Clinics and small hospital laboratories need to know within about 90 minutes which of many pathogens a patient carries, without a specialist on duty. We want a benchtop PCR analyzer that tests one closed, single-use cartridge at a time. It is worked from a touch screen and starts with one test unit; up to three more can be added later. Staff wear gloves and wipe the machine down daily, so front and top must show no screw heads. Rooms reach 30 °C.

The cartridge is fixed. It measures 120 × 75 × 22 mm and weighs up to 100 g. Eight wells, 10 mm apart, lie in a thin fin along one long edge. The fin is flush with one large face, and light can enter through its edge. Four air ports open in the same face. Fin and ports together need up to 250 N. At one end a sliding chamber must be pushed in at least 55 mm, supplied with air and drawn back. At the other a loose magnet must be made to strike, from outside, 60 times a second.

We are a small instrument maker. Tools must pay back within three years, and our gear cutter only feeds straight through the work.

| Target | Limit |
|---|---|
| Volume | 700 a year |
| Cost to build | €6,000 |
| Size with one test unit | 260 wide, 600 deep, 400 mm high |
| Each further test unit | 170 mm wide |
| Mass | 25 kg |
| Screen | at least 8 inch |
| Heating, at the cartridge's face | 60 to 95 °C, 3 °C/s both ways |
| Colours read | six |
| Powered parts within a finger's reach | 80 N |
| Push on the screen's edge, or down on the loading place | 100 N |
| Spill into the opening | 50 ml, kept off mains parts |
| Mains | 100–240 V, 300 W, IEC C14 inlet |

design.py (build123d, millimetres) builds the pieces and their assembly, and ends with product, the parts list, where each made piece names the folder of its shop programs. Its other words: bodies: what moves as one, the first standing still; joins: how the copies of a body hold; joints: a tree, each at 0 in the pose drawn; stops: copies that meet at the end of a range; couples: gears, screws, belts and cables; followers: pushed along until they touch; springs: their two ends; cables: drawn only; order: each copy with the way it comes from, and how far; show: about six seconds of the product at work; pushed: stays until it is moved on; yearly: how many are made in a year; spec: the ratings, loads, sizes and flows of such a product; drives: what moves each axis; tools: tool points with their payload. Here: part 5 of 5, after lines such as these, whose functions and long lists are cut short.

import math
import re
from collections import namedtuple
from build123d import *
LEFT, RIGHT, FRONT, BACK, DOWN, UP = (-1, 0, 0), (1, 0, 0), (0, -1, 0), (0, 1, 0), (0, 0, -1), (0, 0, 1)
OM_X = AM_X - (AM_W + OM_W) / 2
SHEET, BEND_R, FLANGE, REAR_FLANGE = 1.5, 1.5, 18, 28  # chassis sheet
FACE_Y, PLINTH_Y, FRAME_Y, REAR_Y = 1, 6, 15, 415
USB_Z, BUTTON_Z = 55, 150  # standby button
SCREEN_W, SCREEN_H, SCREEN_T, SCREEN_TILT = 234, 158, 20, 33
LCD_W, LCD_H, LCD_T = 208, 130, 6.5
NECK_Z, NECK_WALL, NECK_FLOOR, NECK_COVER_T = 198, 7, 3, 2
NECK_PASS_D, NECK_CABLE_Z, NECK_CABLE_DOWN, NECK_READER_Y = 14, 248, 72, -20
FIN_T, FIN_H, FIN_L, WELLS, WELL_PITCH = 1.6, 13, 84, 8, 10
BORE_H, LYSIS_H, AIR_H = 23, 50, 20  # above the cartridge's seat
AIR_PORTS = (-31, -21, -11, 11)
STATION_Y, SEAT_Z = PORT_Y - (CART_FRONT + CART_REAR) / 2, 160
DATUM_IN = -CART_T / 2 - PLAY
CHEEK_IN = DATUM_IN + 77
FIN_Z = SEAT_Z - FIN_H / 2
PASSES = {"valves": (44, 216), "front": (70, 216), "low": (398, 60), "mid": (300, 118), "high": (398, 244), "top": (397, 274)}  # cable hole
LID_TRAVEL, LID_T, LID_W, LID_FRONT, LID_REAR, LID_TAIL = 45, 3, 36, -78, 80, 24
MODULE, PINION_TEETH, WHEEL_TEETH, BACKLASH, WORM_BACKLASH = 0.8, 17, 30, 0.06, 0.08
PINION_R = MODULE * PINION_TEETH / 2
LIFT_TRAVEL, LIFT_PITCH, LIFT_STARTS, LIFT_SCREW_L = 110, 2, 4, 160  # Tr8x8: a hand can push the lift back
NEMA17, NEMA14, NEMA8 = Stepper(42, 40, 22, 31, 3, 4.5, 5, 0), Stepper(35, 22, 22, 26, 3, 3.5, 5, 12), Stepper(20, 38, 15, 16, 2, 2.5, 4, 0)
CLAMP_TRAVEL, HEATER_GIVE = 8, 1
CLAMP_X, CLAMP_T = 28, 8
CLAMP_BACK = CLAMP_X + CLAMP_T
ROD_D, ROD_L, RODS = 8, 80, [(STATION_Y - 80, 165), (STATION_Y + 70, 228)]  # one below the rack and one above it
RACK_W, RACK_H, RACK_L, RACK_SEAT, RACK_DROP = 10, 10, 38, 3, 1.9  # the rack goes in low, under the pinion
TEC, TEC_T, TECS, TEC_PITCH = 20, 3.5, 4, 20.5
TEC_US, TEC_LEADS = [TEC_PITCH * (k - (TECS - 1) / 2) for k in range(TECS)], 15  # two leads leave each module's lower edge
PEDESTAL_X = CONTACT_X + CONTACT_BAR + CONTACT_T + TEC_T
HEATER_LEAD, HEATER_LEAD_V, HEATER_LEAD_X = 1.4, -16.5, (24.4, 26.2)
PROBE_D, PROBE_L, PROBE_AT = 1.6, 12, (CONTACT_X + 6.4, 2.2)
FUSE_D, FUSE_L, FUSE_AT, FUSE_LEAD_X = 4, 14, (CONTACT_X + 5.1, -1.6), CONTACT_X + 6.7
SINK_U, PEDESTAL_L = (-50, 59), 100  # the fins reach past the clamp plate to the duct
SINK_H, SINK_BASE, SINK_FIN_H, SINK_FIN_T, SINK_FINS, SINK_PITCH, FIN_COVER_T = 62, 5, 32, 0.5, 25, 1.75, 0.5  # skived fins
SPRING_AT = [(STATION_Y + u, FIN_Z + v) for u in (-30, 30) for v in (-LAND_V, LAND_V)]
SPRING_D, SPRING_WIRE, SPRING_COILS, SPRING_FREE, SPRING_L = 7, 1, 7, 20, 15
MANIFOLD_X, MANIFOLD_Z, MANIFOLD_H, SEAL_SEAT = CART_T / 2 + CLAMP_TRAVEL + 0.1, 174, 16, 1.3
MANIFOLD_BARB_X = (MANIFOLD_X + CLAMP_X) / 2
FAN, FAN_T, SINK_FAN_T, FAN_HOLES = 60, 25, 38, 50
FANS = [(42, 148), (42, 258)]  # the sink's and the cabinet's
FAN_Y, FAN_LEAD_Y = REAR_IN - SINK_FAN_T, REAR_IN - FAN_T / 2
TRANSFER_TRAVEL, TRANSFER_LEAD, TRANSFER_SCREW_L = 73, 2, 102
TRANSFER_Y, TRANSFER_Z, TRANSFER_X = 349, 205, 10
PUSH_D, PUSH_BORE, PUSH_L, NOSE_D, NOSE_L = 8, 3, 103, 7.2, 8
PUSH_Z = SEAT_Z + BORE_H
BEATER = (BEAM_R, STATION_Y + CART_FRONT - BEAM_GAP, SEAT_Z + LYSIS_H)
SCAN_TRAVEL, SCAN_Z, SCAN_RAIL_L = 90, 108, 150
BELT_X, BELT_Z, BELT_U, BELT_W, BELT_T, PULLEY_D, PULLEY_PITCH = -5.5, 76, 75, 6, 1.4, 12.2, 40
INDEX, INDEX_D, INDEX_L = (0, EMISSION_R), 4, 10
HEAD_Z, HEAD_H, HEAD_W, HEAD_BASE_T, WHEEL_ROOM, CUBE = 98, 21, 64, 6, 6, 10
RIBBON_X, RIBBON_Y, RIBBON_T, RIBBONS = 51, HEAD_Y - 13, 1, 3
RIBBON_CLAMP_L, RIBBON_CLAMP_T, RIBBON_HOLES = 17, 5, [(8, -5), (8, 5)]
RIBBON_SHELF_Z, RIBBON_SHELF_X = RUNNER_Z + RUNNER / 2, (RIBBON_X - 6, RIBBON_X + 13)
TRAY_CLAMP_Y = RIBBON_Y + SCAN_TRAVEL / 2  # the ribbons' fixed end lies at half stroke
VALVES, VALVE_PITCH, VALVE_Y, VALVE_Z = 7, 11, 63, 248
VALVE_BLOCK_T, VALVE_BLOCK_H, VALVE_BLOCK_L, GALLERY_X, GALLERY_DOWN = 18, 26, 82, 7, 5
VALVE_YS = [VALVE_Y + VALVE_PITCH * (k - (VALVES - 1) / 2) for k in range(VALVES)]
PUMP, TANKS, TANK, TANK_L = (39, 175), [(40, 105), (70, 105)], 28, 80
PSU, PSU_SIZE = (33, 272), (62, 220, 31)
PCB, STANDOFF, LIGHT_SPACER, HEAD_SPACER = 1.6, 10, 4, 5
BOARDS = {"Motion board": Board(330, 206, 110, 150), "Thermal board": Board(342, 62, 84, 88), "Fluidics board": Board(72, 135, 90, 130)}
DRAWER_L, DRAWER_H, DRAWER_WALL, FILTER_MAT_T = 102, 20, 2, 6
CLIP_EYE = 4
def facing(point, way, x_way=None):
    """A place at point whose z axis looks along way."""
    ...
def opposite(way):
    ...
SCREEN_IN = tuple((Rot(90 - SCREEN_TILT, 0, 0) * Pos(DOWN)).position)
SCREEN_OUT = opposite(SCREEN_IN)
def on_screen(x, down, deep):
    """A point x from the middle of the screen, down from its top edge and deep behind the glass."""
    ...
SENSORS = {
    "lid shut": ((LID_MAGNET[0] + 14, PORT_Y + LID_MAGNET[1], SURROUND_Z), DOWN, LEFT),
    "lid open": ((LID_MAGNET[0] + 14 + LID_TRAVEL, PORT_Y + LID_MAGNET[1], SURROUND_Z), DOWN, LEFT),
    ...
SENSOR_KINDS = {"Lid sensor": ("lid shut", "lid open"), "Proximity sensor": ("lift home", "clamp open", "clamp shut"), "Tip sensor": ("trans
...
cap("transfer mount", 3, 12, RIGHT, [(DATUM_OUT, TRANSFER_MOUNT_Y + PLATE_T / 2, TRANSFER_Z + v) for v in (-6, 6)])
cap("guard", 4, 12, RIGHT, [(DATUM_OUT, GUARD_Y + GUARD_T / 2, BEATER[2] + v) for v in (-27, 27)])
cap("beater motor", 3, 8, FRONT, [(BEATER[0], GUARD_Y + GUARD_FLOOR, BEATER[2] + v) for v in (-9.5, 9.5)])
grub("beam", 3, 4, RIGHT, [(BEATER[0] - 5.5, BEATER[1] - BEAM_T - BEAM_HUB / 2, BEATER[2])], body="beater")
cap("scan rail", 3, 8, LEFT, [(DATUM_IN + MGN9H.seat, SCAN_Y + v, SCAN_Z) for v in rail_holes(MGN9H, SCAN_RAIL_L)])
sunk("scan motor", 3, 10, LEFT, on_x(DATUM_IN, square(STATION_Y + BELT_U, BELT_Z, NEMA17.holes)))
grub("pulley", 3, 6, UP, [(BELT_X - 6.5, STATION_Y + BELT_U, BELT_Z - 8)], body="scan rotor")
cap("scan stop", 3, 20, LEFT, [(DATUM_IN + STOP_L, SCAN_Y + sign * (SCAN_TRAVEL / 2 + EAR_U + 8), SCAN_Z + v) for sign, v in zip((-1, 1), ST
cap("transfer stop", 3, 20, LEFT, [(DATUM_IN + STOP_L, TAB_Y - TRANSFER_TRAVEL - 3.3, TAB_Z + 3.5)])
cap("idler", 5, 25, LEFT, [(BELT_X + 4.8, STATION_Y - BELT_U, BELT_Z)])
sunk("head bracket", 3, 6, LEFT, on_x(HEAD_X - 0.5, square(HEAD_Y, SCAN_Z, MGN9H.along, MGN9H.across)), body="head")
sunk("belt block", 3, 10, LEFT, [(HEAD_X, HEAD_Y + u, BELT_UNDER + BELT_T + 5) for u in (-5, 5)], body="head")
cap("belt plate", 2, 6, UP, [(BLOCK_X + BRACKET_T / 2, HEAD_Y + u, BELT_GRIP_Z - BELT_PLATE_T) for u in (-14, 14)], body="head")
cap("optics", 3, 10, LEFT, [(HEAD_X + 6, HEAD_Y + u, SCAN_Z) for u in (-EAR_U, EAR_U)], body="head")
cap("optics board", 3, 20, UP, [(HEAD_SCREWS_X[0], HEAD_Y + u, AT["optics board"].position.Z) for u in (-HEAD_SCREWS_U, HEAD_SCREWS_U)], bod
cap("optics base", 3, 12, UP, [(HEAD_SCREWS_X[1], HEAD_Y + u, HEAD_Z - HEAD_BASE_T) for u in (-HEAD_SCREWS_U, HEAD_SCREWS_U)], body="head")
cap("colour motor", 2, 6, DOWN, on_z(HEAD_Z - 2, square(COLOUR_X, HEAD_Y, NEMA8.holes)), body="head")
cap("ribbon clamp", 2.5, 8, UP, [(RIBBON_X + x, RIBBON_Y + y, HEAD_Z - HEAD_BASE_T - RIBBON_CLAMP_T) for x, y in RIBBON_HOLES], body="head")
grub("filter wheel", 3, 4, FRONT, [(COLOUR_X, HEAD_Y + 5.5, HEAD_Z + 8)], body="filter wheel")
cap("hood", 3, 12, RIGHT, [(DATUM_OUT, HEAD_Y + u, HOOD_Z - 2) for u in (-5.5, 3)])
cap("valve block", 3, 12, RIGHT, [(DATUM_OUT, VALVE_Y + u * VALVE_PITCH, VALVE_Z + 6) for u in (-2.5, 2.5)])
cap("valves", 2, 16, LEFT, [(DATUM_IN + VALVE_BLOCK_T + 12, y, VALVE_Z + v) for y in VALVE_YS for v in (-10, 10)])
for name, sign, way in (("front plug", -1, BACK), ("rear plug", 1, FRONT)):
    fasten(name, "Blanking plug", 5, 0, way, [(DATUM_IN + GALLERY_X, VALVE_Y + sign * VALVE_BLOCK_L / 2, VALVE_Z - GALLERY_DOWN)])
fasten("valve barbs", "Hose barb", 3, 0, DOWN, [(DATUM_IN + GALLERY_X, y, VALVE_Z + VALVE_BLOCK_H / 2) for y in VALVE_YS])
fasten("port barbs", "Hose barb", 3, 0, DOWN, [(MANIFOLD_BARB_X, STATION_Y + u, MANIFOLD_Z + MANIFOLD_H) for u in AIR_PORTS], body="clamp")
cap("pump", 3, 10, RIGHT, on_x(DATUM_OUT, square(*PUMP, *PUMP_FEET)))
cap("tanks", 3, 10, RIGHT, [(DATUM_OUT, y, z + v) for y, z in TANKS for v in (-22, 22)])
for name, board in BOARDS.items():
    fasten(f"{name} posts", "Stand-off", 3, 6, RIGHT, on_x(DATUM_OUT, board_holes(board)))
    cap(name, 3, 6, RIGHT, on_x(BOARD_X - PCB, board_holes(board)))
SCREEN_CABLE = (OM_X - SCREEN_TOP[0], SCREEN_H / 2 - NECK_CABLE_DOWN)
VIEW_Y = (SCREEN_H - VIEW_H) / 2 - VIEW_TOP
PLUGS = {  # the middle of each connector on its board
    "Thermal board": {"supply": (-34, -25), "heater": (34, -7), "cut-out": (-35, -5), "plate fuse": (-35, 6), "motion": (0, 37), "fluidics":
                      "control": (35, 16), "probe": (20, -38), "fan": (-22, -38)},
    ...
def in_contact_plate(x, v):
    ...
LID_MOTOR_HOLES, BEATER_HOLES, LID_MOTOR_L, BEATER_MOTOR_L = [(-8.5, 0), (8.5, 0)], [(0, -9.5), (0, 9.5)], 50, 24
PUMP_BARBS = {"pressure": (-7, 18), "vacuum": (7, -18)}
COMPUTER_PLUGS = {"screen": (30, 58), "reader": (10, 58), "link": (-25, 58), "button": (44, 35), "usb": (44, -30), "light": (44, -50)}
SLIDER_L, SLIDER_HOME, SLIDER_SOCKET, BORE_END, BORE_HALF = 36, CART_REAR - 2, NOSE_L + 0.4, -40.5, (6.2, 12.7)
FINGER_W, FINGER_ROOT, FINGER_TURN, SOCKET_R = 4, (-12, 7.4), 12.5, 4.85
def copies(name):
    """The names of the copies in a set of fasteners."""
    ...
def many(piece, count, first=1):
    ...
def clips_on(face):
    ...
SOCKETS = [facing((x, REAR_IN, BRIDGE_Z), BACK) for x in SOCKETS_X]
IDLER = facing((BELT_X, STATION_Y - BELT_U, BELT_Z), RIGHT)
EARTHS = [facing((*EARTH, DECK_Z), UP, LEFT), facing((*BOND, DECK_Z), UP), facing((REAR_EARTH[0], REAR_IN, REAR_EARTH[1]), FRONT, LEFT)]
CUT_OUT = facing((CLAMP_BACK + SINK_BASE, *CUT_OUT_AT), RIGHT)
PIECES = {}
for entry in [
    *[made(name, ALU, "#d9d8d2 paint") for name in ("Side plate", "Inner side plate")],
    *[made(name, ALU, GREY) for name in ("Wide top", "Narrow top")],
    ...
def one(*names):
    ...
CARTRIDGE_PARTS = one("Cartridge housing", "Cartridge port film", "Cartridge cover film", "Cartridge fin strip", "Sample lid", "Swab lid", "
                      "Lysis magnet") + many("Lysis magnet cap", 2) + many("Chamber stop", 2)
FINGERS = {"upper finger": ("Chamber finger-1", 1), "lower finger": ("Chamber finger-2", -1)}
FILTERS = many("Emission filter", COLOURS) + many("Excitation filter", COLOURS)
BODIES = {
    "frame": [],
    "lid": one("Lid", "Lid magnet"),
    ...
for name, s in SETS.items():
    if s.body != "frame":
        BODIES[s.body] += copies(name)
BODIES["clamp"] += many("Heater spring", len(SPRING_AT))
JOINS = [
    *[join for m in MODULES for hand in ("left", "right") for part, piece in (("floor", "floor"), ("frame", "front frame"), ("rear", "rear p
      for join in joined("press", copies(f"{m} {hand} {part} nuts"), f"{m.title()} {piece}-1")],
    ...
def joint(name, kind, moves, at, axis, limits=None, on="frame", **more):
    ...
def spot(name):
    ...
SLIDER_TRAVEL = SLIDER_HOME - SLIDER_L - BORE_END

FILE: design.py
JOINTS = [
    joint("lid", "slide", "lid", spot("lid"), RIGHT, [0, LID_TRAVEL]),
    joint("lid rotor", "hinge", "lid rotor", spot("lid motor"), UP),
    joint("lift", "slide", "lift", spot("lift block"), UP, [0, LIFT_TRAVEL], after={"lid": LID_TRAVEL}),
    joint("lift rotor", "hinge", "lift rotor", spot("lift motor"), UP),
    joint("clamp", "slide", "clamp", (CLAMP_X, *RODS[0]), LEFT, [0, CLAMP_TRAVEL]),
    joint("heater", "slide", "heater", spot("sink"), RIGHT, [0, 2 * HEATER_GIVE], on="clamp"),
    joint("pinion", "hinge", "pinion", spot("pinion shaft"), BACK),
    joint("worm", "hinge", "worm", spot("worm"), UP),
    joint("transfer", "slide", "transfer", spot("transfer block"), FRONT, [0, TRANSFER_TRAVEL]),
    joint("transfer rotor", "hinge", "transfer rotor", spot("transfer motor"), FRONT),
    joint("chamber", "slide", "chamber", (0, STATION_Y + SLIDER_HOME, PUSH_Z), FRONT, [0, SLIDER_TRAVEL], on="lift"),
    *[joint(name, "hinge", name, (0, STATION_Y + SLIDER_HOME + FINGER_ROOT[0], PUSH_Z + side * FINGER_ROOT[1]), (-side, 0, 0), [0, FINGER_TURN], on="chamber", flexes=copy)
      for name, (copy, side) in FINGERS.items()],
    joint("beater", "hinge", "beater", BEATER, BACK),
    joint("scan", "slide", "head", spot("scan block"), BACK, [0, SCAN_TRAVEL]),
    joint("scan rotor", "hinge", "scan rotor", spot("scan motor"), LEFT),
    joint("idler", "hinge", "idler", tuple(IDLER.position), LEFT),
    joint("colour", "hinge", "filter wheel", spot("filter wheel"), UP, on="head"),
    # two magnets hold the drawer where it is put
    joint("drawer", "slide", "drawer", spot("drawer"), FRONT, [0, DRAWER_L + 10], comes_out=True),
]
PER_MM = math.degrees(1 / PINION_R)
COUPLES = [
    {"follows": "lid rotor", "drive": "lid", "ratio": PER_MM, "between": one("Lid pinion", "Lid")},
    {"follows": "lift rotor", "drive": "lift", "ratio": -360 / (LIFT_PITCH * LIFT_STARTS), "starts": LIFT_STARTS, "between": one("Lift lead screw", "Lift nut")},
    {"follows": "pinion", "drive": "clamp", "ratio": PER_MM, "between": one("Pinion shaft", "Clamp rack")},
    {"follows": "worm", "drive": "pinion", "ratio": -WHEEL_TEETH, "between": one("Worm", "Worm wheel")},
    {"follows": "transfer rotor", "drive": "transfer", "ratio": -360 / TRANSFER_LEAD, "between": one("Transfer lead screw", "Transfer nut")},
    # the belt block is no wheel: it is clamped to the belt's upper run
    {"follows": "scan rotor", "drive": "scan", "ratio": 360 / PULLEY_PITCH, "between": one("Scan pulley", "Belt block"), "belt": "Scan belt-1"},
    {"follows": "idler", "drive": "scan rotor", "between": one("Idler", "Scan pulley"), "belt": "Scan belt-1"},
]


def put(names, way=None, travel=500, **more):
    names = [names] if isinstance(names, str) else names
    names = [n if n.startswith("@") or n.rpartition("-")[2].isdigit() else f"{n}-1" for n in names]
    return [{"put": names, **({"from": list(way), "travel": travel} if way else {}), **more}]


def fit(*names, travel=500):
    """Drives sets of fasteners home, each along its own axis."""
    return [step for name in names for step in put(copies(name), [round(v, 6) for v in Plane(SETS[name].places[0]).z_dir], travel)]


def group(name, *steps):
    return [{"group": name, "steps": sum(steps, [])}]


def nuts(m, part):
    return fit(f"{m} left {part} nuts", f"{m} right {part} nuts", travel=20)


def sensor_steps(*names):
    copy = {name: f"{kind}-{k + 1}" for kind, of_kind in SENSOR_KINDS.items() for k, name in enumerate(of_kind)}
    return [step for name in names for step in put(copy[name], SENSORS[name][1]) + fit(name)]

def earth_steps(k, way):
    stack = (f"Earth terminal-{k}", f"Toothed washer-{k}", f"Earth nut-{k}")
    return put(f"Earth stud-{k}", opposite(way)) + [step for name in stack for step in put(name, way)]


def front_steps(m, first):
    size = m.title()
    return (put(f"{size} light bar", FRONT) + put(many("Light board spacer", 2, first), BACK) + put(f"{size} light board", BACK) + fit(f"{m} light")
            + put(f"@{m} fascia" if m == "narrow" else f"{size} fascia", FRONT) + fit(f"{m} fascia"))


ORDER = sum([
    group("filter wheel", put("Filter wheel"), put(FILTERS, UP), put("Index magnet", DOWN)),
    group("optical housing", put("Optical housing"), put("Beam splitter", DOWN), put("Mirror prism", DOWN), put("Lens tube", UP), put("Objective lens", UP)),
    group("optical head", put("Optical base"), put(many("Condenser lens", 2), UP), put("Index sensor", DOWN), put("Ribbon clamp-2", DOWN), fit("ribbon clamp"),
          put(["Colour motor", "Colour rotor"], DOWN), fit("colour motor"), put("@filter wheel", UP), fit("filter wheel"),
          put("@optical housing", UP), fit("optics base"), put(many("Optics board spacer", 2), DOWN), put("Optics board", DOWN), fit("optics board")),
    group("lens hood", put("Lens hood"), put("Reference glass", DOWN)),
    group("head bracket", put("Head bracket"), put("Belt block", LEFT), fit("belt block")),
    group("scan motor", put(["Scan motor", "Scan rotor"]), put("Scan pulley", RIGHT), fit("pulley")),
    group("cradle", put("Lift bridge"), put("Lift nut block", LEFT), fit("nut block"), put(["Front cradle jaw", "Rear cradle jaw"], RIGHT), fit("front jaw", "rear jaw")),
    group("lift drive", put("Motor shelf-1"), put(["Lift motor", "Lift lead screw"], DOWN), fit("lift motor"), put("Lift nut", UP)),
    group("push rod", put("Push rod"), put("Nose seal", FRONT), put("Air elbow", BACK)),
    group("transfer slide", put("Transfer slide"), fit("slide pins"), put("@push rod", BACK), fit("push rod"), put("Transfer nut", BACK), fit("transfer nut")),
    group("transfer drive", put("Transfer mount"), put(["Transfer motor", "Transfer lead screw"], BACK), fit("transfer motor")),
    group("beater beam", put("Beater beam"), put(many("Beater magnet", 2), FRONT)),  # one magnet north out, the other south
    group("beater", put("Beater guard"), put(["Beater motor", "Beater rotor"], FRONT), fit("beater motor"), put("@beater beam", BACK), fit("beam")),
    group("valve block", put("Valve block"), fit("front plug", "rear plug", "valve barbs"), put(many("Tank valve", 2) + many("Valve", VALVES - 2), RIGHT), fit("valves")),
    group("contact plate", put("Contact plate"), put(["Platinum sensor", "Thermal fuse"], BACK)),
    group("pump", put("Air pump"), put(many("Pump buffer", 4), LEFT)),
    group("ribbon shelf", put("Ribbon shelf"), put(many("Tray stud", 2), DOWN), put("Ribbon clamp-1", UP), put(many("Ribbon nut", 2), UP)),
    group("thermal stack", put("Heat sink"), put("Heater gasket", LEFT), put(many("Thermoelectric module", TECS), LEFT), put("@contact plate", LEFT),
          put("Heater frame", LEFT), put(many("Disc spring stack", 2 * TECS), LEFT), fit("modules"), put("Lead potting", in_place="poured"),
          put("Thermal cut-out", RIGHT), fit("cut-out"), put("Fin cover", RIGHT)),
    group("clamp plate", put("Clamp plate"), put(many("Guide bush", 2), LEFT), fit("bushes"), put("Clamp flag", RIGHT), put("Flag nut", RIGHT),
          put("@thermal stack", RIGHT), put(many("Heater spring", len(SPRING_AT)), RIGHT), fit("shoulders"),
          put("Port manifold", LEFT), fit("manifold", "port barbs"), put(many("Port seal", len(AIR_PORTS)), LEFT)),
    group("pinion shaft", put("Pinion shaft"), put("Worm wheel", BACK), fit("worm wheel"),
          put(["Pinion bearing inner ring-1", "Pinion bearing outer ring-1"], FRONT), put(["Pinion bearing inner ring-2", "Pinion bearing outer ring-2"], BACK),
          put("Pillow block-1", FRONT), put("Wave washer", BACK), put("Floating pillow block", BACK)),
    group("worm drive", put("Worm frame"), put(["Worm bearing inner ring", "Worm bearing outer ring"], UP), put("Worm", UP),
          put(["Clamp motor", "Clamp rotor"], UP), fit("clamp motor", "worm")),
    group("clamp", put("Cheek plate"), put(clips_on("cheek"), LEFT), fit("front pillow pin", "rear pillow pin"), put("@pinion shaft", LEFT), fit("front pillow", "rear pillow"),
          put("@worm drive", LEFT), fit("worm frame"), put("Code reader-1", LEFT), fit("reader"), sensor_steps("clamp open"),
          put(many("Guide rod", 2), LEFT), fit("rods cheek"), put(many("Long stop sleeve", 2), LEFT), put("@clamp plate", LEFT),
          put("Clamp rack", path=[[0, 0, -RACK_DROP], [100, 0, 0]]), fit("rack"), put(many("Short stop sleeve", 2), LEFT)),
    group("port", put("Port surround"), put(["Lid gearmotor", "Lid motor shaft"], DOWN), fit("lid motor"), put("Lid pinion", UP), put("Lid seal", UP),
          sensor_steps("lid shut", "lid open")),
    group("lid", put("Lid"), put("Lid magnet", DOWN)),
    group("mechanism", put("Datum plate"), fit("lift rail pins", "transfer rail pins", "scan rail pins"),
          put(clips_on("datum in"), RIGHT), put(clips_on("datum out"), LEFT),
          put("Lift rail", LEFT), fit("lift rail"), put("Lift block", UP), put("Anvil", RIGHT), fit("anvil"), sensor_steps("lift home"),
          put("@cradle", LEFT), fit("lift bridge"), put("@lift drive", DOWN), fit("lift shelf", "lift nut"),
          put("Scan rail", RIGHT), fit("scan rail"), put("Scan block", FRONT), put("@scan motor", LEFT), fit("scan motor"),
          put(["Idler", "Idler sleeve"], RIGHT), fit("idler"), put("Idler washer", LEFT), put("Idler nut", LEFT),
          put("Scan belt", in_place="wound"), put(many("End stop", 2), RIGHT), fit("scan stop"),
          put("@head bracket", RIGHT), fit("head bracket"), put("Belt plate", RIGHT), fit("belt plate"), put("@optical head", RIGHT), fit("optics"),
          put("@lens hood", FRONT), fit("hood"), put(many("Tray runner", 2), RIGHT), fit("runners"), put("Drip strip", RIGHT),
          put("@ribbon shelf", RIGHT), fit("ribbon shelf"),
          put("Transfer rail", RIGHT), fit("transfer rail"), put("Transfer block", FRONT), put("@transfer slide", RIGHT), fit("slide"),
          put("@transfer drive", BACK), fit("transfer mount"), put("End stop-3", RIGHT), fit("transfer stop"),
          put("@beater", RIGHT), fit("guard"), put(many("Sensor spacer", 2), RIGHT), sensor_steps("clamp shut", "transfer home", "scan home"),
          put("@valve block", RIGHT), fit("valve block"), put("@pump", RIGHT), fit("pump"), put(many("Air tank", 2), RIGHT), fit("tanks"),
          put(many("Pressure sensor", 2) + ["Pressure relief valve", "Vacuum relief valve"], RIGHT),
          put("@clamp", RIGHT), fit("rods datum"), put(many("Grommet", len(PASSES)), LEFT),
          put(CARTRIDGE_PARTS + ["Transfer chamber"] + many("Chamber finger", 2), UP), put(["Spring plunger", "Plunger pin"], LEFT),  # set against a cartridge
          put("@port", UP), fit("surround datum", "surround cheek"), put("@lid", UP), put("Wide top", UP),
          put(copies("top front"), path=[[0, 0, -14], [0, -150, 0]]), fit("top rear", travel=150),
          *[fit(f"{name} posts") + put(name, LEFT) + fit(name) for name in BOARDS]),
    group("wide rear", put("Wide rear panel"), nuts("wide", "rear"), fit("inlet nuts", "wide bridge nuts"), earth_steps(3, FRONT),
          put("Mains inlet", BACK), fit("inlet"), put(["Sink fan", "Fan"], FRONT), fit("fans"), put("Air duct", FRONT), fit("duct"),
          put(many("Link socket", 2, 2), FRONT), fit("wide socket"), put("Socket cover", BACK)),
    group("wide front", put("Wide front frame"), nuts("wide", "frame"), front_steps("wide", 1)),
    group("linked side", put("Inner side plate-1"), fit("link nuts", "wide link pin")),
    group("filter drawer", put("Filter drawer"), put(many("Drawer magnet", 2), DOWN), put("Filter mat", UP)),
    group("narrow fascia", put("Narrow fascia"), put("Standby button", FRONT), put("Button nut", BACK)),
    group("display", put("Display frame"), put(copies("screen posts"), SCREEN_OUT), put("Display", SCREEN_IN), put("Touch glass", SCREEN_OUT)),
    group("screen", put("Screen neck"), put("Code reader-2", RIGHT), fit("sample reader"), put("Neck cover", RIGHT), fit("neck cover"), put("Screen shell", SCREEN_OUT),
          put("Screen stiffener", SCREEN_OUT), fit("screen"), put("Screen grommet", SCREEN_OUT),
          put("@display", SCREEN_OUT), fit("screen back")),
    group("narrow front", put("Narrow front frame"), nuts("narrow", "frame"), put("USB socket", BACK), fit("usb"), front_steps("narrow", 3), put("@screen", FRONT), fit("neck"),
          put("Neck grommet", BACK)),
    group("computer", put("Computer carrier"), fit("carrier nuts", travel=10), put(copies("computer posts"), RIGHT), put("Computer", LEFT), fit("computer")),
    group("narrow floor", put("Narrow floor"), nuts("narrow", "floor"), put(many("Foot stud", 2, 5), UP), put(many("Foot", 2, 5), DOWN),
          put("@computer", UP), fit("carrier")),
    group("narrow rear", put("Narrow rear panel"), nuts("narrow", "rear"), fit("narrow bridge nut"), put("Link socket-1", FRONT), fit("narrow socket")),
    group("control module", put("Inner side plate-2"), fit("narrow link pin"), put("@narrow floor", LEFT), fit("narrow right floor"),
          put("@narrow rear", BACK), fit("narrow right rear"), put("@narrow front", FRONT), fit("narrow right frame"), put("Narrow top", LEFT), fit("narrow right top")),
    group("bridge", put("Bridge board"), put(many("Bridge plug", 2), FRONT), put("Bridge shell", BACK), fit("bridge")),
    put("Wide floor"), nuts("wide", "floor"), earth_steps(1, UP), earth_steps(2, UP), put(many("Foot stud", 4), UP), put(many("Foot", 4), DOWN),
    put("Power supply", UP), fit("supply"), put("@mechanism", UP), fit("datum floor"), put("@wide rear", BACK), fit("datum rear"),
    put("@linked side", LEFT), fit("wide left floor", "wide left rear"), put("@wide front", FRONT), fit("wide left frame", "wide left top"),
    put("Drip tray", RIGHT), put("Drain hose", DOWN),
    put("Side plate-1", RIGHT), fit(*[f"wide right {part}" for part in ("floor", "rear", "frame", "top")]), put("@filter drawer", FRONT),
    put("@control module", LEFT), fit("link"), put("Side plate-2", LEFT), fit(*[f"narrow left {part}" for part in ("floor", "rear", "frame", "top")]),
    put("@bridge", BACK), fit("bridge shell"),
], [])


# ================================================================ cables and hoses
BEND = 3.3  # radius over diameter


def end(place, point, way, body="frame"):
    """Where a cable leaves a piece that lies at place: its body, the point and the way out."""
    start = (place * Pos(point)).position
    return [(body, start, (place * Pos(Vector(point) + Vector(way))).position - start)]


def via(point, way, body="frame"):
    return end(Pos(), point, way, body)


def plug(board, name, across=0, along=0, body="frame"):
    x, y = PLUGS[board][name]
    return end(AT[board], (x + along, y + across, PCB), UP, body) if board in BOARDS else end(AT[board], (x, y, 0), DOWN, body)


def socket(name, m, across=0, body="frame"):
    return end(AT[name], (m.side / 2 + 4, across, 3.5 - m.length), RIGHT, body)


def sensor_lead(name):
    return end(SENSOR_AT[name], (11, 0, 12), UP) if name in ("lid shut", "lid open", "scan home") else end(SENSOR_AT[name], (-8, 0, 6), LEFT)


def tab(k):
    return end(AT["inlet"], (0, 8 * k, -31), DOWN)


def terminal(k):
    return end(AT["supply"], (9 * (k - 3), PSU_SIZE[1] / 2 + 6, 16), UP)


def computer_plug(name):
    return end(AT["computer"], (*COMPUTER_PLUGS[name], PCB + 6), UP)


def link(k, across=0):
    return end(SOCKETS[k], (across, 0, -9), DOWN)


def on_tank(k, point):
    return end(facing((DATUM_IN, *TANKS[k]), RIGHT), point, UP)


def valve_lead(k):
    return via((DATUM_IN + VALVE_BLOCK_T + 32, VALVE_YS[k], VALVE_Z), RIGHT)


def valve_barb(k):
    return end(SETS["valve barbs"].places[k], (0, 0, 8), UP)


def port_loop(k):
    """The hose of an air port bows with the clamp's stroke."""
    under_shelf = via((MANIFOLD_BARB_X, STATION_Y - 2, MANIFOLD_Z + 52), (0, -0.6, 0.8), "clamp") * (AIR_PORTS[k] > 0)
    return end(SETS["port barbs"].places[k], (0, 0, 8), UP, "clamp") + under_shelf + via((MANIFOLD_BARB_X, STATION_Y - 66, VALVE_Z + 10 + 4 * k), FRONT)


def heater_loop(x, v, bow):
    """A lead leaves the heater through its potting, passes the clamp plate and bows with the clamp's stroke."""
    return (via((x, STATION_Y + FIN_L / 2 + 1, FIN_Z + v), BACK, "heater") + via((x, STATION_Y + SINK_U[1], FIN_Z + v), BACK, "heater")
            + via((x - bow, STATION_Y + SINK_U[1] + 27, FIN_Z + v - 6), BACK))


def module_lead(k, side, x):
    return via((x, STATION_Y + TEC_US[k] + side * TEC_LEADS / 2, FIN_Z - TEC / 2), DOWN, "heater")


def series_link(k):
    """From the rear lead of one thermoelectric module to the front lead of the next."""
    x = PEDESTAL_X - 1.1
    low = via((x, STATION_Y + TEC_US[k] + TEC_PITCH / 2, FIN_Z - TEC / 2 - (TEC_PITCH - TEC_LEADS) / 2), BACK, "heater")
    return 0.8, RED, module_lead(k, 1, x) + low, module_lead(k + 1, -1, x), ""


def along_channel(x, u):
    return via((x, STATION_Y + u, FIN_Z + HEATER_LEAD_V), BACK, "heater")


def rolling_loop(start, legs, layer):
    """A ribbon runs under the head to its clamp there, and rolls over in a loop of 12 mm radius or more to its clamp on the shelf; layer 0 is the outermost."""
    inset, half = (layer + 0.55) * RIBBON_T * 1.05, RIBBON_CLAMP_L / 2
    head = via((RIBBON_X, RIBBON_Y - half, HEAD_Z - HEAD_BASE_T - inset), FRONT, "head")
    return start + bends(RIBBON_T, start, head, legs, "head") + head + via((RIBBON_X, TRAY_CLAMP_Y - half, RIBBON_SHELF_Z + SHEET + inset), BACK)


def bends(d, start, finish_at, legs, body="frame"):
    """legs: the straights between the two ends, each by the coordinates that it changes; a bare letter takes the far end's."""
    corners, far, points = [start[-1][1]], dict(zip("xyz", finish_at[-1][1])), []
    for leg in legs.split():
        changed = {axis: float(value or far[axis]) for axis, value in re.findall(r"([xyz])([-.\d]*)", leg)}
        corners.append(Vector(*(changed.get(axis, value) for axis, value in zip("xyz", corners[-1]))))
    ways = [(b - a).normalized() for a, b in zip(corners, corners[1:])]
    for corner, into, out in zip(corners[1:], ways, ways[1:]):
        reach = BEND * d * math.tan(math.radians(into.get_angle(out) / 2))
        points += [(body, corner - into * reach, into), (body, corner + out * reach, out)]
    return points


def cable(d, finish, start, finish_at, legs):
    points = start + bends(d, start, finish_at, legs) + [(body, point, -way) for body, point, way in finish_at[::-1]]
    return {"d": d, "finish": finish, "through": [[body, [round(v, 2) for v in point], [round(v, 3) + 0.0 for v in way]] for body, point, way in points]}


def cores(lead):
    """The red and the black core of a twin lead, or the ways out and back of a ribbon, side by side."""
    way = Vector(lead["through"][0][2])
    side, offsets = Plane((0, 0, 0), z_dir=way).x_dir, []
    for _, _, onward in lead["through"]:
        turn = way.cross(Vector(onward))
        if turn.length > 0.01:
            side = side.rotate(Axis((0, 0, 0), turn), way.get_angle(Vector(onward)))
        way = Vector(onward)
        offsets.append(side * lead["d"] / 4)
    return [{"d": lead["d"] / 2, "finish": finish, "through": [[body, [round(v, 2) for v in Vector(point) + offset * sign], onward]
                                                               for (body, point, onward), offset in zip(lead["through"], offsets)]}
            for finish, sign in zip(CORES[lead["finish"]], (1, -1))]


TWIN = "twin"
LEAD, GREY_LEAD, RED, RIBBON, HOSE = "black plastic", "grey plastic", "#c0281e plastic", "#c8923c plastic", "#7fb2e0 plastic"
CORES = {TWIN: (RED, LEAD), RIBBON: (RIBBON, RIBBON)}
BROWN, BLUE, GREEN_YELLOW = "#6b4226 plastic", "#2458c8 plastic", "#9ac020 plastic"
EARTH_END, BOND_END, REAR_EARTH_END = (end(place, (15, 0, 2), RIGHT) for place in EARTHS)
MINUS_X, PLUS_X = HEATER_LEAD_X
HEATER_PLUS = module_lead(TECS - 1, 1, PLUS_X + 1.2) + heater_loop(PLUS_X, HEATER_LEAD_V, 3)
HEATER_MINUS = module_lead(0, -1, PLUS_X + 1.2) + along_channel(PLUS_X, TEC_US[0] - 2.8) + along_channel(MINUS_X, TEC_US[1]) + heater_loop(MINUS_X, HEATER_LEAD_V, 4)
PROBE_LOOP = end(in_contact_plate(*PROBE_AT), (0, 0, 0), UP, "heater") + heater_loop(*PROBE_AT, 6)
FUSE_LOOP = end(in_contact_plate(FUSE_LEAD_X, FUSE_AT[1]), (0, 0, 0), UP, "heater") + heater_loop(FUSE_LEAD_X, FUSE_AT[1], 2)
SCREEN_LEAD = (end(AT["shell"] * Pos(0, VIEW_Y, 0), (-66, SCREEN_CABLE[1] - VIEW_Y, -LCD_T - 2.5), LEFT)
               + via(on_screen(SCREEN_CABLE[0] + 7, NECK_CABLE_DOWN, 13), LEFT) + via(on_screen(SCREEN_CABLE[0] - 3.5, NECK_CABLE_DOWN, 23.5), SCREEN_IN)
               + via((OM_X - 2, FRAME_Y - NECK_WALL - 2, NECK_CABLE_Z + 2), BACK))
CUT_OUT_LOOP = end(CUT_OUT, (20, 0, 2), RIGHT, "heater") + via((CLAMP_BACK + 3, STATION_Y + SINK_U[1] + 29, 122), BACK)  # it bows under the duct
OPTICS_LOOP = rolling_loop(plug("optics board", "signal", body="head"), "z78 x z y", 0)
INDEX_LOOP = rolling_loop(end(AT["optics"], (*INDEX, -INDEX_L), DOWN, "head"), "z83 x z y", 1)
COLOUR_LOOP = rolling_loop(socket("colour motor", NEMA8, body="head"), "y168 z77 x z y", 2)
ROD_LOOP = (end(AT["push rod"] * Rot(180, 0, 0), (11, 0, 4), RIGHT, "transfer")
            + via((CHEEK_IN - CLIP_EYE, TRANSFER_Y + 17 - TRANSFER_TRAVEL / 2, TRANSFER_Z + 30), UP))
# Rails: mains 100-240 V, 4 A, from the inlet's switch and fuse to the supply. 24 V, 14.6 A, from the supply on two pairs of wires to the thermal board, which fuses it
#   for the heater (7 A), the motion board (5 A), the fluidics board (3 A), the sink's fan (1 A) and, through a diode, the link to the control module (3 A); the cables
#   to the boards and the link also carry the CAN bus. 5 V, 1 A and 3.3 V, 0.3 A come from converters on the motion and fluidics boards, 12 V for the heater's gates
#   from a regulator on the thermal board; the computer makes the display's 12 V and its own 5 V.
# Motion board: TMC2226 drivers of 2 A, set to 0.35 A for the lift (whose stall signal is read), 0.85 A for the clamp, 0.85 A for the scan, 0.6 A for the transfer (with its
#   encoder) and 0.6 A for the colour stepper (with its index sensor); a DRV8871 for the lid's gear motor (0.14 A, with its encoder); inputs for the transfer's home sensor
#   and the optics board; the upper fan.
# Thermal board: a bridge of 8 A with gate driver and lock-out for the four thermoelectric modules in series (5 A), fed through the cut-out on the sink and the thermal
#   fuse in the contact plate; a MAX31865 for the Pt1000; the sink's fan (0.5 A), at full speed while the modules cycle and slowed otherwise.
# Fluidics board: low-side switches for the seven valves, the pump and the light bar; 24 V and speed for the beater's own driver; inputs for both pressures,
#   the two lid sensors, the two clamp sensors, the lift's and the scan's home sensors and the cartridge's code reader.
# The machine has no stop button: the inlet's rocker cuts all drives. The lid's sensor itself switches the beater's 24 V and, over the interlock cable, the drivers of
#   clamp and transfer.
# Plugs: on the motion and fluidics boards, JST ZH for 5 V sensors, optics and interlock, XH for pump and beater, PH for the rest; like plugs on a board have like pins.
# Air: one head of the pump fills the pressure tank from the room, the other empties the vacuum tank into it; their relief valves hold 100 kPa and -60 kPa.
WIRING = {
    "live": (2.4, BROWN, tab(1), terminal(6), "y370 x y z"),
    "neutral": (2.4, BLUE, tab(-1), terminal(5), "y370 x y z"),
    "earth": (2.4, GREEN_YELLOW, tab(0), EARTH_END, "y362 z54 y z x"),
    "supply earth": (2.4, GREEN_YELLOW, terminal(4), BOND_END, "z41 x26y z x"),
    "rear panel earth": (2.4, GREEN_YELLOW, REAR_EARTH_END, BOND_END, "x33 yz x"),
    "24 V": (2.4, RED, terminal(0), plug("Thermal board", "supply", 2.75, 2.1), "z59.5 x-56y404 yz x"),
    "0 V": (2.4, LEAD, terminal(1), plug("Thermal board", "supply", -2.75, 2.1), "z54 x-62y409 yz x"),
    "second 24 V": (2.4, RED, terminal(2), plug("Thermal board", "supply", 2.75, -2.1), "z62.5 x-53y407 yz x"),
    "second 0 V": (2.4, LEAD, terminal(3), plug("Thermal board", "supply", -2.75, -2.1), "z56.8 x-59y410 yz x"),
    "motion power": (4, GREY_LEAD, plug("Thermal board", "motion"), plug("Motion board", "power"), "x-65 y370 z y x"),
    "fluidics power": (4, GREY_LEAD, plug("Thermal board", "fluidics"), plug("Fluidics board", "power"), "x-65 z49 y z x"),
    "link": (4, GREY_LEAD, plug("Thermal board", "link"), link(1, -3), "x-58 xy376z y"),
    "next module": (4, GREY_LEAD, link(1, 3), link(2), "y372 z239 y400 x-4 y368 x z y"),
    "heater control": (3, GREY_LEAD, plug("Thermal board", "control"), plug("Motion board", "control"), "x-61 y z x"),
    "interlock": (2, TWIN, plug("Fluidics board", "interlock"), plug("Motion board", "interlock"), "x-46 z66 x-21.2 y241 x-48 z y x"),
    "heater plus": (HEATER_LEAD, RED, HEATER_PLUS, plug("Thermal board", "heater", 2), "y294 z120 x-66 z y x"),
    **{f"series link {k + 1}": series_link(k) for k in range(TECS - 1)},
    "heater minus": (HEATER_LEAD, LEAD, HEATER_MINUS, plug("Thermal board", "heater", -2), "y306 z120 x-58 y324 z y x"),
    "probe": (0.8, "white plastic", PROBE_LOOP, plug("Thermal board", "probe"), "y300 x9 z113 x-41 z y x"),
    "plate fuse": (2 * HEATER_LEAD, TWIN, FUSE_LOOP, plug("Thermal board", "plate fuse"), "y302 z121.5 x-61 y336 z y x"),
    "cut-out": (3, TWIN, CUT_OUT_LOOP, plug("Thermal board", "cut-out"), "y298 x-65 y344 z y x"),
    "lower fan": (2.6, LEAD, via((FANS[0][0] - 18, FAN_LEAD_Y, FANS[0][1] - FAN / 2), DOWN), plug("Thermal board", "fan"), "z94 x-8 z58 x-44 y z x"),
    "upper fan": (2.6, LEAD, via((FANS[1][0] - FAN / 2, FAN_LEAD_Y, FANS[1][1] + 18), LEFT), plug("Motion board", "fan"), "x-44 yz x"),
    "lift motor": (3, LEAD, socket("lift motor", NEMA17), plug("Motion board", "lift"), "y249 x-23 z102 y x-65 z x"),

    "scan motor": (3, LEAD, socket("scan motor", NEMA17), plug("Motion board", "scan"), "z39 y249 z y x"),
    "clamp motor": (3, LEAD, socket("clamp motor", NEMA17), plug("Motion board", "clamp"), "y265 x-7.2 z244 y403 x-62 z268 y z x"),
    "transfer motor": (3, LEAD, socket("transfer motor", NEMA14), plug("Motion board", "transfer"), "x43 y374 z249 x3 y395 x-61 z y x"),
    "lid motor": (2.6, LEAD, end(AT["lid motor"], (0, 0, -LID_MOTOR_L - 3), DOWN), plug("Motion board", "lid"), "z229 y298.2 z274 x-7.2 y394 x-64 y x"),
    "colour motor": (RIBBON_T, RIBBON, COLOUR_LOOP, plug("Motion board", "colour", -3), "y297 z114 x-62 y263 z y x"),
    "colour index": (RIBBON_T, RIBBON, INDEX_LOOP, plug("Motion board", "colour", 4), "y298.1 z115.1 x-60 y265 z y x"),
    "optics": (RIBBON_T, RIBBON, OPTICS_LOOP, plug("Motion board", "optics"), "y299.2 z116.2 x-42 yz x"),
    "transfer home": (2, GREY_LEAD, sensor_lead("transfer home"), plug("Motion board", "transfer home"), "z117 y305 x-49 y z x"),
    "port hose 1": (3, HOSE, port_loop(0), valve_barb(2), "y z292 x z"),
    "port hose 2": (3, HOSE, port_loop(1), valve_barb(3), "y z292 x z"),
    "port hose 3": (3, HOSE, port_loop(2), valve_barb(4), "y z292 x z"),
    "port hose 4": (3, HOSE, port_loop(3), valve_barb(5), "y z292 x z"),
    "transfer hose": (3, HOSE, ROD_LOOP, valve_barb(6), "z262 y z292 x z"),
    "pump outlet": (3, HOSE, end(AT["pump"], (*PUMP_BARBS["pressure"], 38), UP), on_tank(0, (-5, 30, TANK + 8)), "x46 yz x"),
    "pump inlet": (3, HOSE, end(AT["pump"], (*PUMP_BARBS["vacuum"], 38), UP), on_tank(1, (-5, 30, TANK + 8)), "x50 yz x"),
    "pressure hose": (3, HOSE, on_tank(0, (5, 18, TANK + 8)), valve_barb(0), "x37 y19 z295 y53 x y z"),
    "vacuum hose": (3, HOSE, on_tank(1, (5, 18, TANK + 8)), valve_barb(1), "x41 y19 z291 y x z"),
    "beater": (2.6, LEAD, end(AT["beater motor"], (0, 0, -BEATER_MOTOR_L - 3), DOWN), plug("Fluidics board", "beater"), "y76 x-4z216 x-56 yz x"),
    "pump": (2, TWIN, end(AT["pump"], (48, 0, 15), RIGHT), plug("Fluidics board", "pump"), "y95 z192 y74 z220 x-61 yz x"),
    "pressure": (1.8, GREY_LEAD, on_tank(0, (0, -22, TANK + 22)), plug("Fluidics board", "pressure"), "x73 z216 y68 x-56 yz x"),
    "vacuum": (1.8, GREY_LEAD, on_tank(1, (0, -22, TANK + 22)), plug("Fluidics board", "vacuum"), "x73 y84 z220 y66 x-61 yz x"),
    "cartridge reader": (1.8, GREY_LEAD, end(AT["reader"], (-14, 0, -6), LEFT), plug("Fluidics board", "reader"), "y130 x42 z244 y72 z216 x-56 yz x"),
    "lift home": (1.8, GREY_LEAD, sensor_lead("lift home"), plug("Fluidics board", "lift home"), "z108 x-65 z y x"),
    "scan home": (1.8, GREY_LEAD, sensor_lead("scan home"), plug("Fluidics board", "scan home"), "x19 y92 z193 y74 x1 z212 x-50 yz x"),
    "clamp shut": (1.8, GREY_LEAD, sensor_lead("clamp shut"), plug("Fluidics board", "clamp shut"), "z119 y92 z192 y70 z212 x-50 yz x"),
    "clamp open": (1.8, GREY_LEAD, sensor_lead("clamp open"), plug("Fluidics board", "clamp open"), "y144 z212 y66 x-50 yz x"),
    "lid shut": (1.8, GREY_LEAD, sensor_lead("lid shut"), plug("Fluidics board", "lid shut"), "z245 y108 z231 y63 z216 x-50 yz x"),
    "lid open": (1.8, GREY_LEAD, sensor_lead("lid open"), plug("Fluidics board", "lid open"), "z271 x27 y106 z239 y42 z219 x-50 yz x"),
    "valve 1": (1.6, TWIN, valve_lead(0), plug("Fluidics board", "valve 1"), "x46 y38z213 x-44 yz x"),
    "valve 2": (1.6, TWIN, valve_lead(1), plug("Fluidics board", "valve 2"), "x46 y40z213 x-44 yz x"),
    "valve 3": (1.6, TWIN, valve_lead(2), plug("Fluidics board", "valve 3"), "x46 y42z213 x-44 yz x"),
    "valve 4": (1.6, TWIN, valve_lead(3), plug("Fluidics board", "valve 4"), "x46 y44z213 x-44 yz x"),
    "valve 5": (1.6, TWIN, valve_lead(4), plug("Fluidics board", "valve 5"), "x46 y46z213 x-44 yz x"),
    "valve 6": (1.6, TWIN, valve_lead(5), plug("Fluidics board", "valve 6"), "x46 y48z213 x-44 yz x"),
    "valve 7": (1.6, TWIN, valve_lead(6), plug("Fluidics board", "valve 7"), "x46 y50z213 x-44 yz x"),
    "wide light": (2, LEAD, plug("wide light", "power"), plug("Fluidics board", "light"), "y34 x-60 z y x"),
    "computer": (3.5, GREY_LEAD, link(0), computer_plug("link"), "y362 x-112z y x"),
    "display": (3, LEAD, SCREEN_LEAD, computer_plug("screen"), "x-111y z x"),
    "sample reader": (2, GREY_LEAD, end(AT["sample reader"], (0, 0, -12), DOWN), computer_plug("reader"), "z247 y94 x-116 z y x"),
    "button": (2, TWIN, via((OM_X, FACE_Y + 22, BUTTON_Z), BACK), computer_plug("button"), "y35 x-116 z132 y z x"),
    "USB": (3.5, LEAD, end(AT["usb"], (0, 0, -16), DOWN), computer_plug("usb"), "x-112y280 yz x"),
    "narrow light": (2, LEAD, plug("narrow light", "power"), computer_plug("light"), "y38 x-116 y z x"),
}

product = {
    "name": "Syndromic PCR analyzer with control module",
    "yearly": 700,
    "pieces": PIECES,
    "bodies": BODIES,
    "joins": JOINS,
    "joints": JOINTS,
    "stops": [{"joint": "chamber", "at": 0, "between": one("Transfer chamber", "Chamber stop")}],
    "couples": COUPLES,
    "followers": [{"joint": "heater", "between": one("Contact plate", "Cartridge port film"), "toward": -1},
                  {"joint": "chamber", "between": one("Transfer chamber", "Push rod"), "pushed": True},
                  {"joint": "chamber", "between": one("Chamber finger", "Push rod"), "pushed": True},
                  *[{"joint": name, "between": [copy, "Cartridge housing-1"], "toward": -1} for name, (copy, _) in FINGERS.items()]],
    "springs": [{"copy": f"Heater spring-{k + 1}", "from": ["heater", [CLAMP_BACK + SINK_BASE, y, z]], "to": ["clamp", [CLAMP_BACK + SINK_BASE + SPRING_L, y, z]]}
                for k, (y, z) in enumerate(SPRING_AT)],
    "drives": [
        {"joint": "lid", "by": one("Lid gearmotor", "Lid motor shaft"), "rated": 15, "peak": 30, "speed": 30},
        {"joint": "lift", "by": one("Lift motor", "Lift lead screw"), "rated": 30, "peak": 70, "speed": 25},
        {"joint": "clamp", "by": one("Clamp motor", "Clamp rotor"), "rated": 250, "peak": 450, "speed": 2},
        {"joint": "transfer", "by": one("Transfer motor", "Transfer lead screw"), "rated": 50, "peak": 70, "speed": 10},
        {"joint": "beater", "by": one("Beater motor", "Beater rotor"), "rated": 0.022, "peak": 0.05, "speed": 24000},
        {"joint": "scan", "by": one("Scan motor", "Scan rotor"), "rated": 10, "peak": 40, "speed": 100},
        {"joint": "colour", "by": one("Colour motor", "Colour rotor"), "rated": 0.03, "peak": 0.04, "speed": 300},
    ],
    "tools": [{"on": "Rear cradle jaw-1", "at": [0, STATION_Y, SEAT_Z], "payload_kg": 0.1}],
    "cables": [core for lead in (cable(*entry) for entry in WIRING.values()) for core in (cores(lead) if lead["finish"] in CORES else [lead])],
    "order": ORDER,
    "show": [
        {"move": {"lid": LID_TRAVEL}, "seconds": 0.6},
        {"move": {"lift": LIFT_TRAVEL}, "seconds": 1.1},
        {"move": {"lift": 0}, "seconds": 1.1},
        {"move": {"lid": 0}, "seconds": 0.5},
        {"move": {"clamp": CLAMP_TRAVEL}, "seconds": 0.6},
        {"move": {"beater": 1440, "transfer": TRANSFER_TRAVEL}, "seconds": 1.2, "steady": True},
        {"move": {"scan": SCAN_TRAVEL, "colour": 360, "transfer": 0}, "seconds": 1.3, "steady": True},
        {"move": {"scan": 0}, "seconds": 0.3},
        {"light": True, "seconds": 0.3},
    ],
    "spec": {"grams": 21000, "size": [234, 517, 326], "volts": 230, "watts": 300, "hot": {"Contact plate-1": 95},
             "flows": [{"of": "air", "bar": 1, "bore": 2, **{mouth: list((AT["push rod"] * Pos(0, 0, z)).position) for mouth, z in (("in", 6), ("out", PUSH_L - 1))}},
                       *[{"of": "air", "bar": 1, "bore": 1.2, "in": [MANIFOLD_BARB_X, STATION_Y + u, MANIFOLD_Z + MANIFOLD_H - 6],
                          "out": [MANIFOLD_X + 0.5, STATION_Y + u, SEAT_Z + AIR_H]} for u in AIR_PORTS]],
             "loads": [{"on": "Screen shell-1", "newtons": 100, "way": list(SCREEN_IN), "at": list(on_screen(100, SCREEN_H / 2, SCREEN_T))},
                       {"on": "Rear cradle jaw-1", "newtons": 100, "way": list(DOWN)}, {"joint": "clamp", "newtons": 250}]},
}
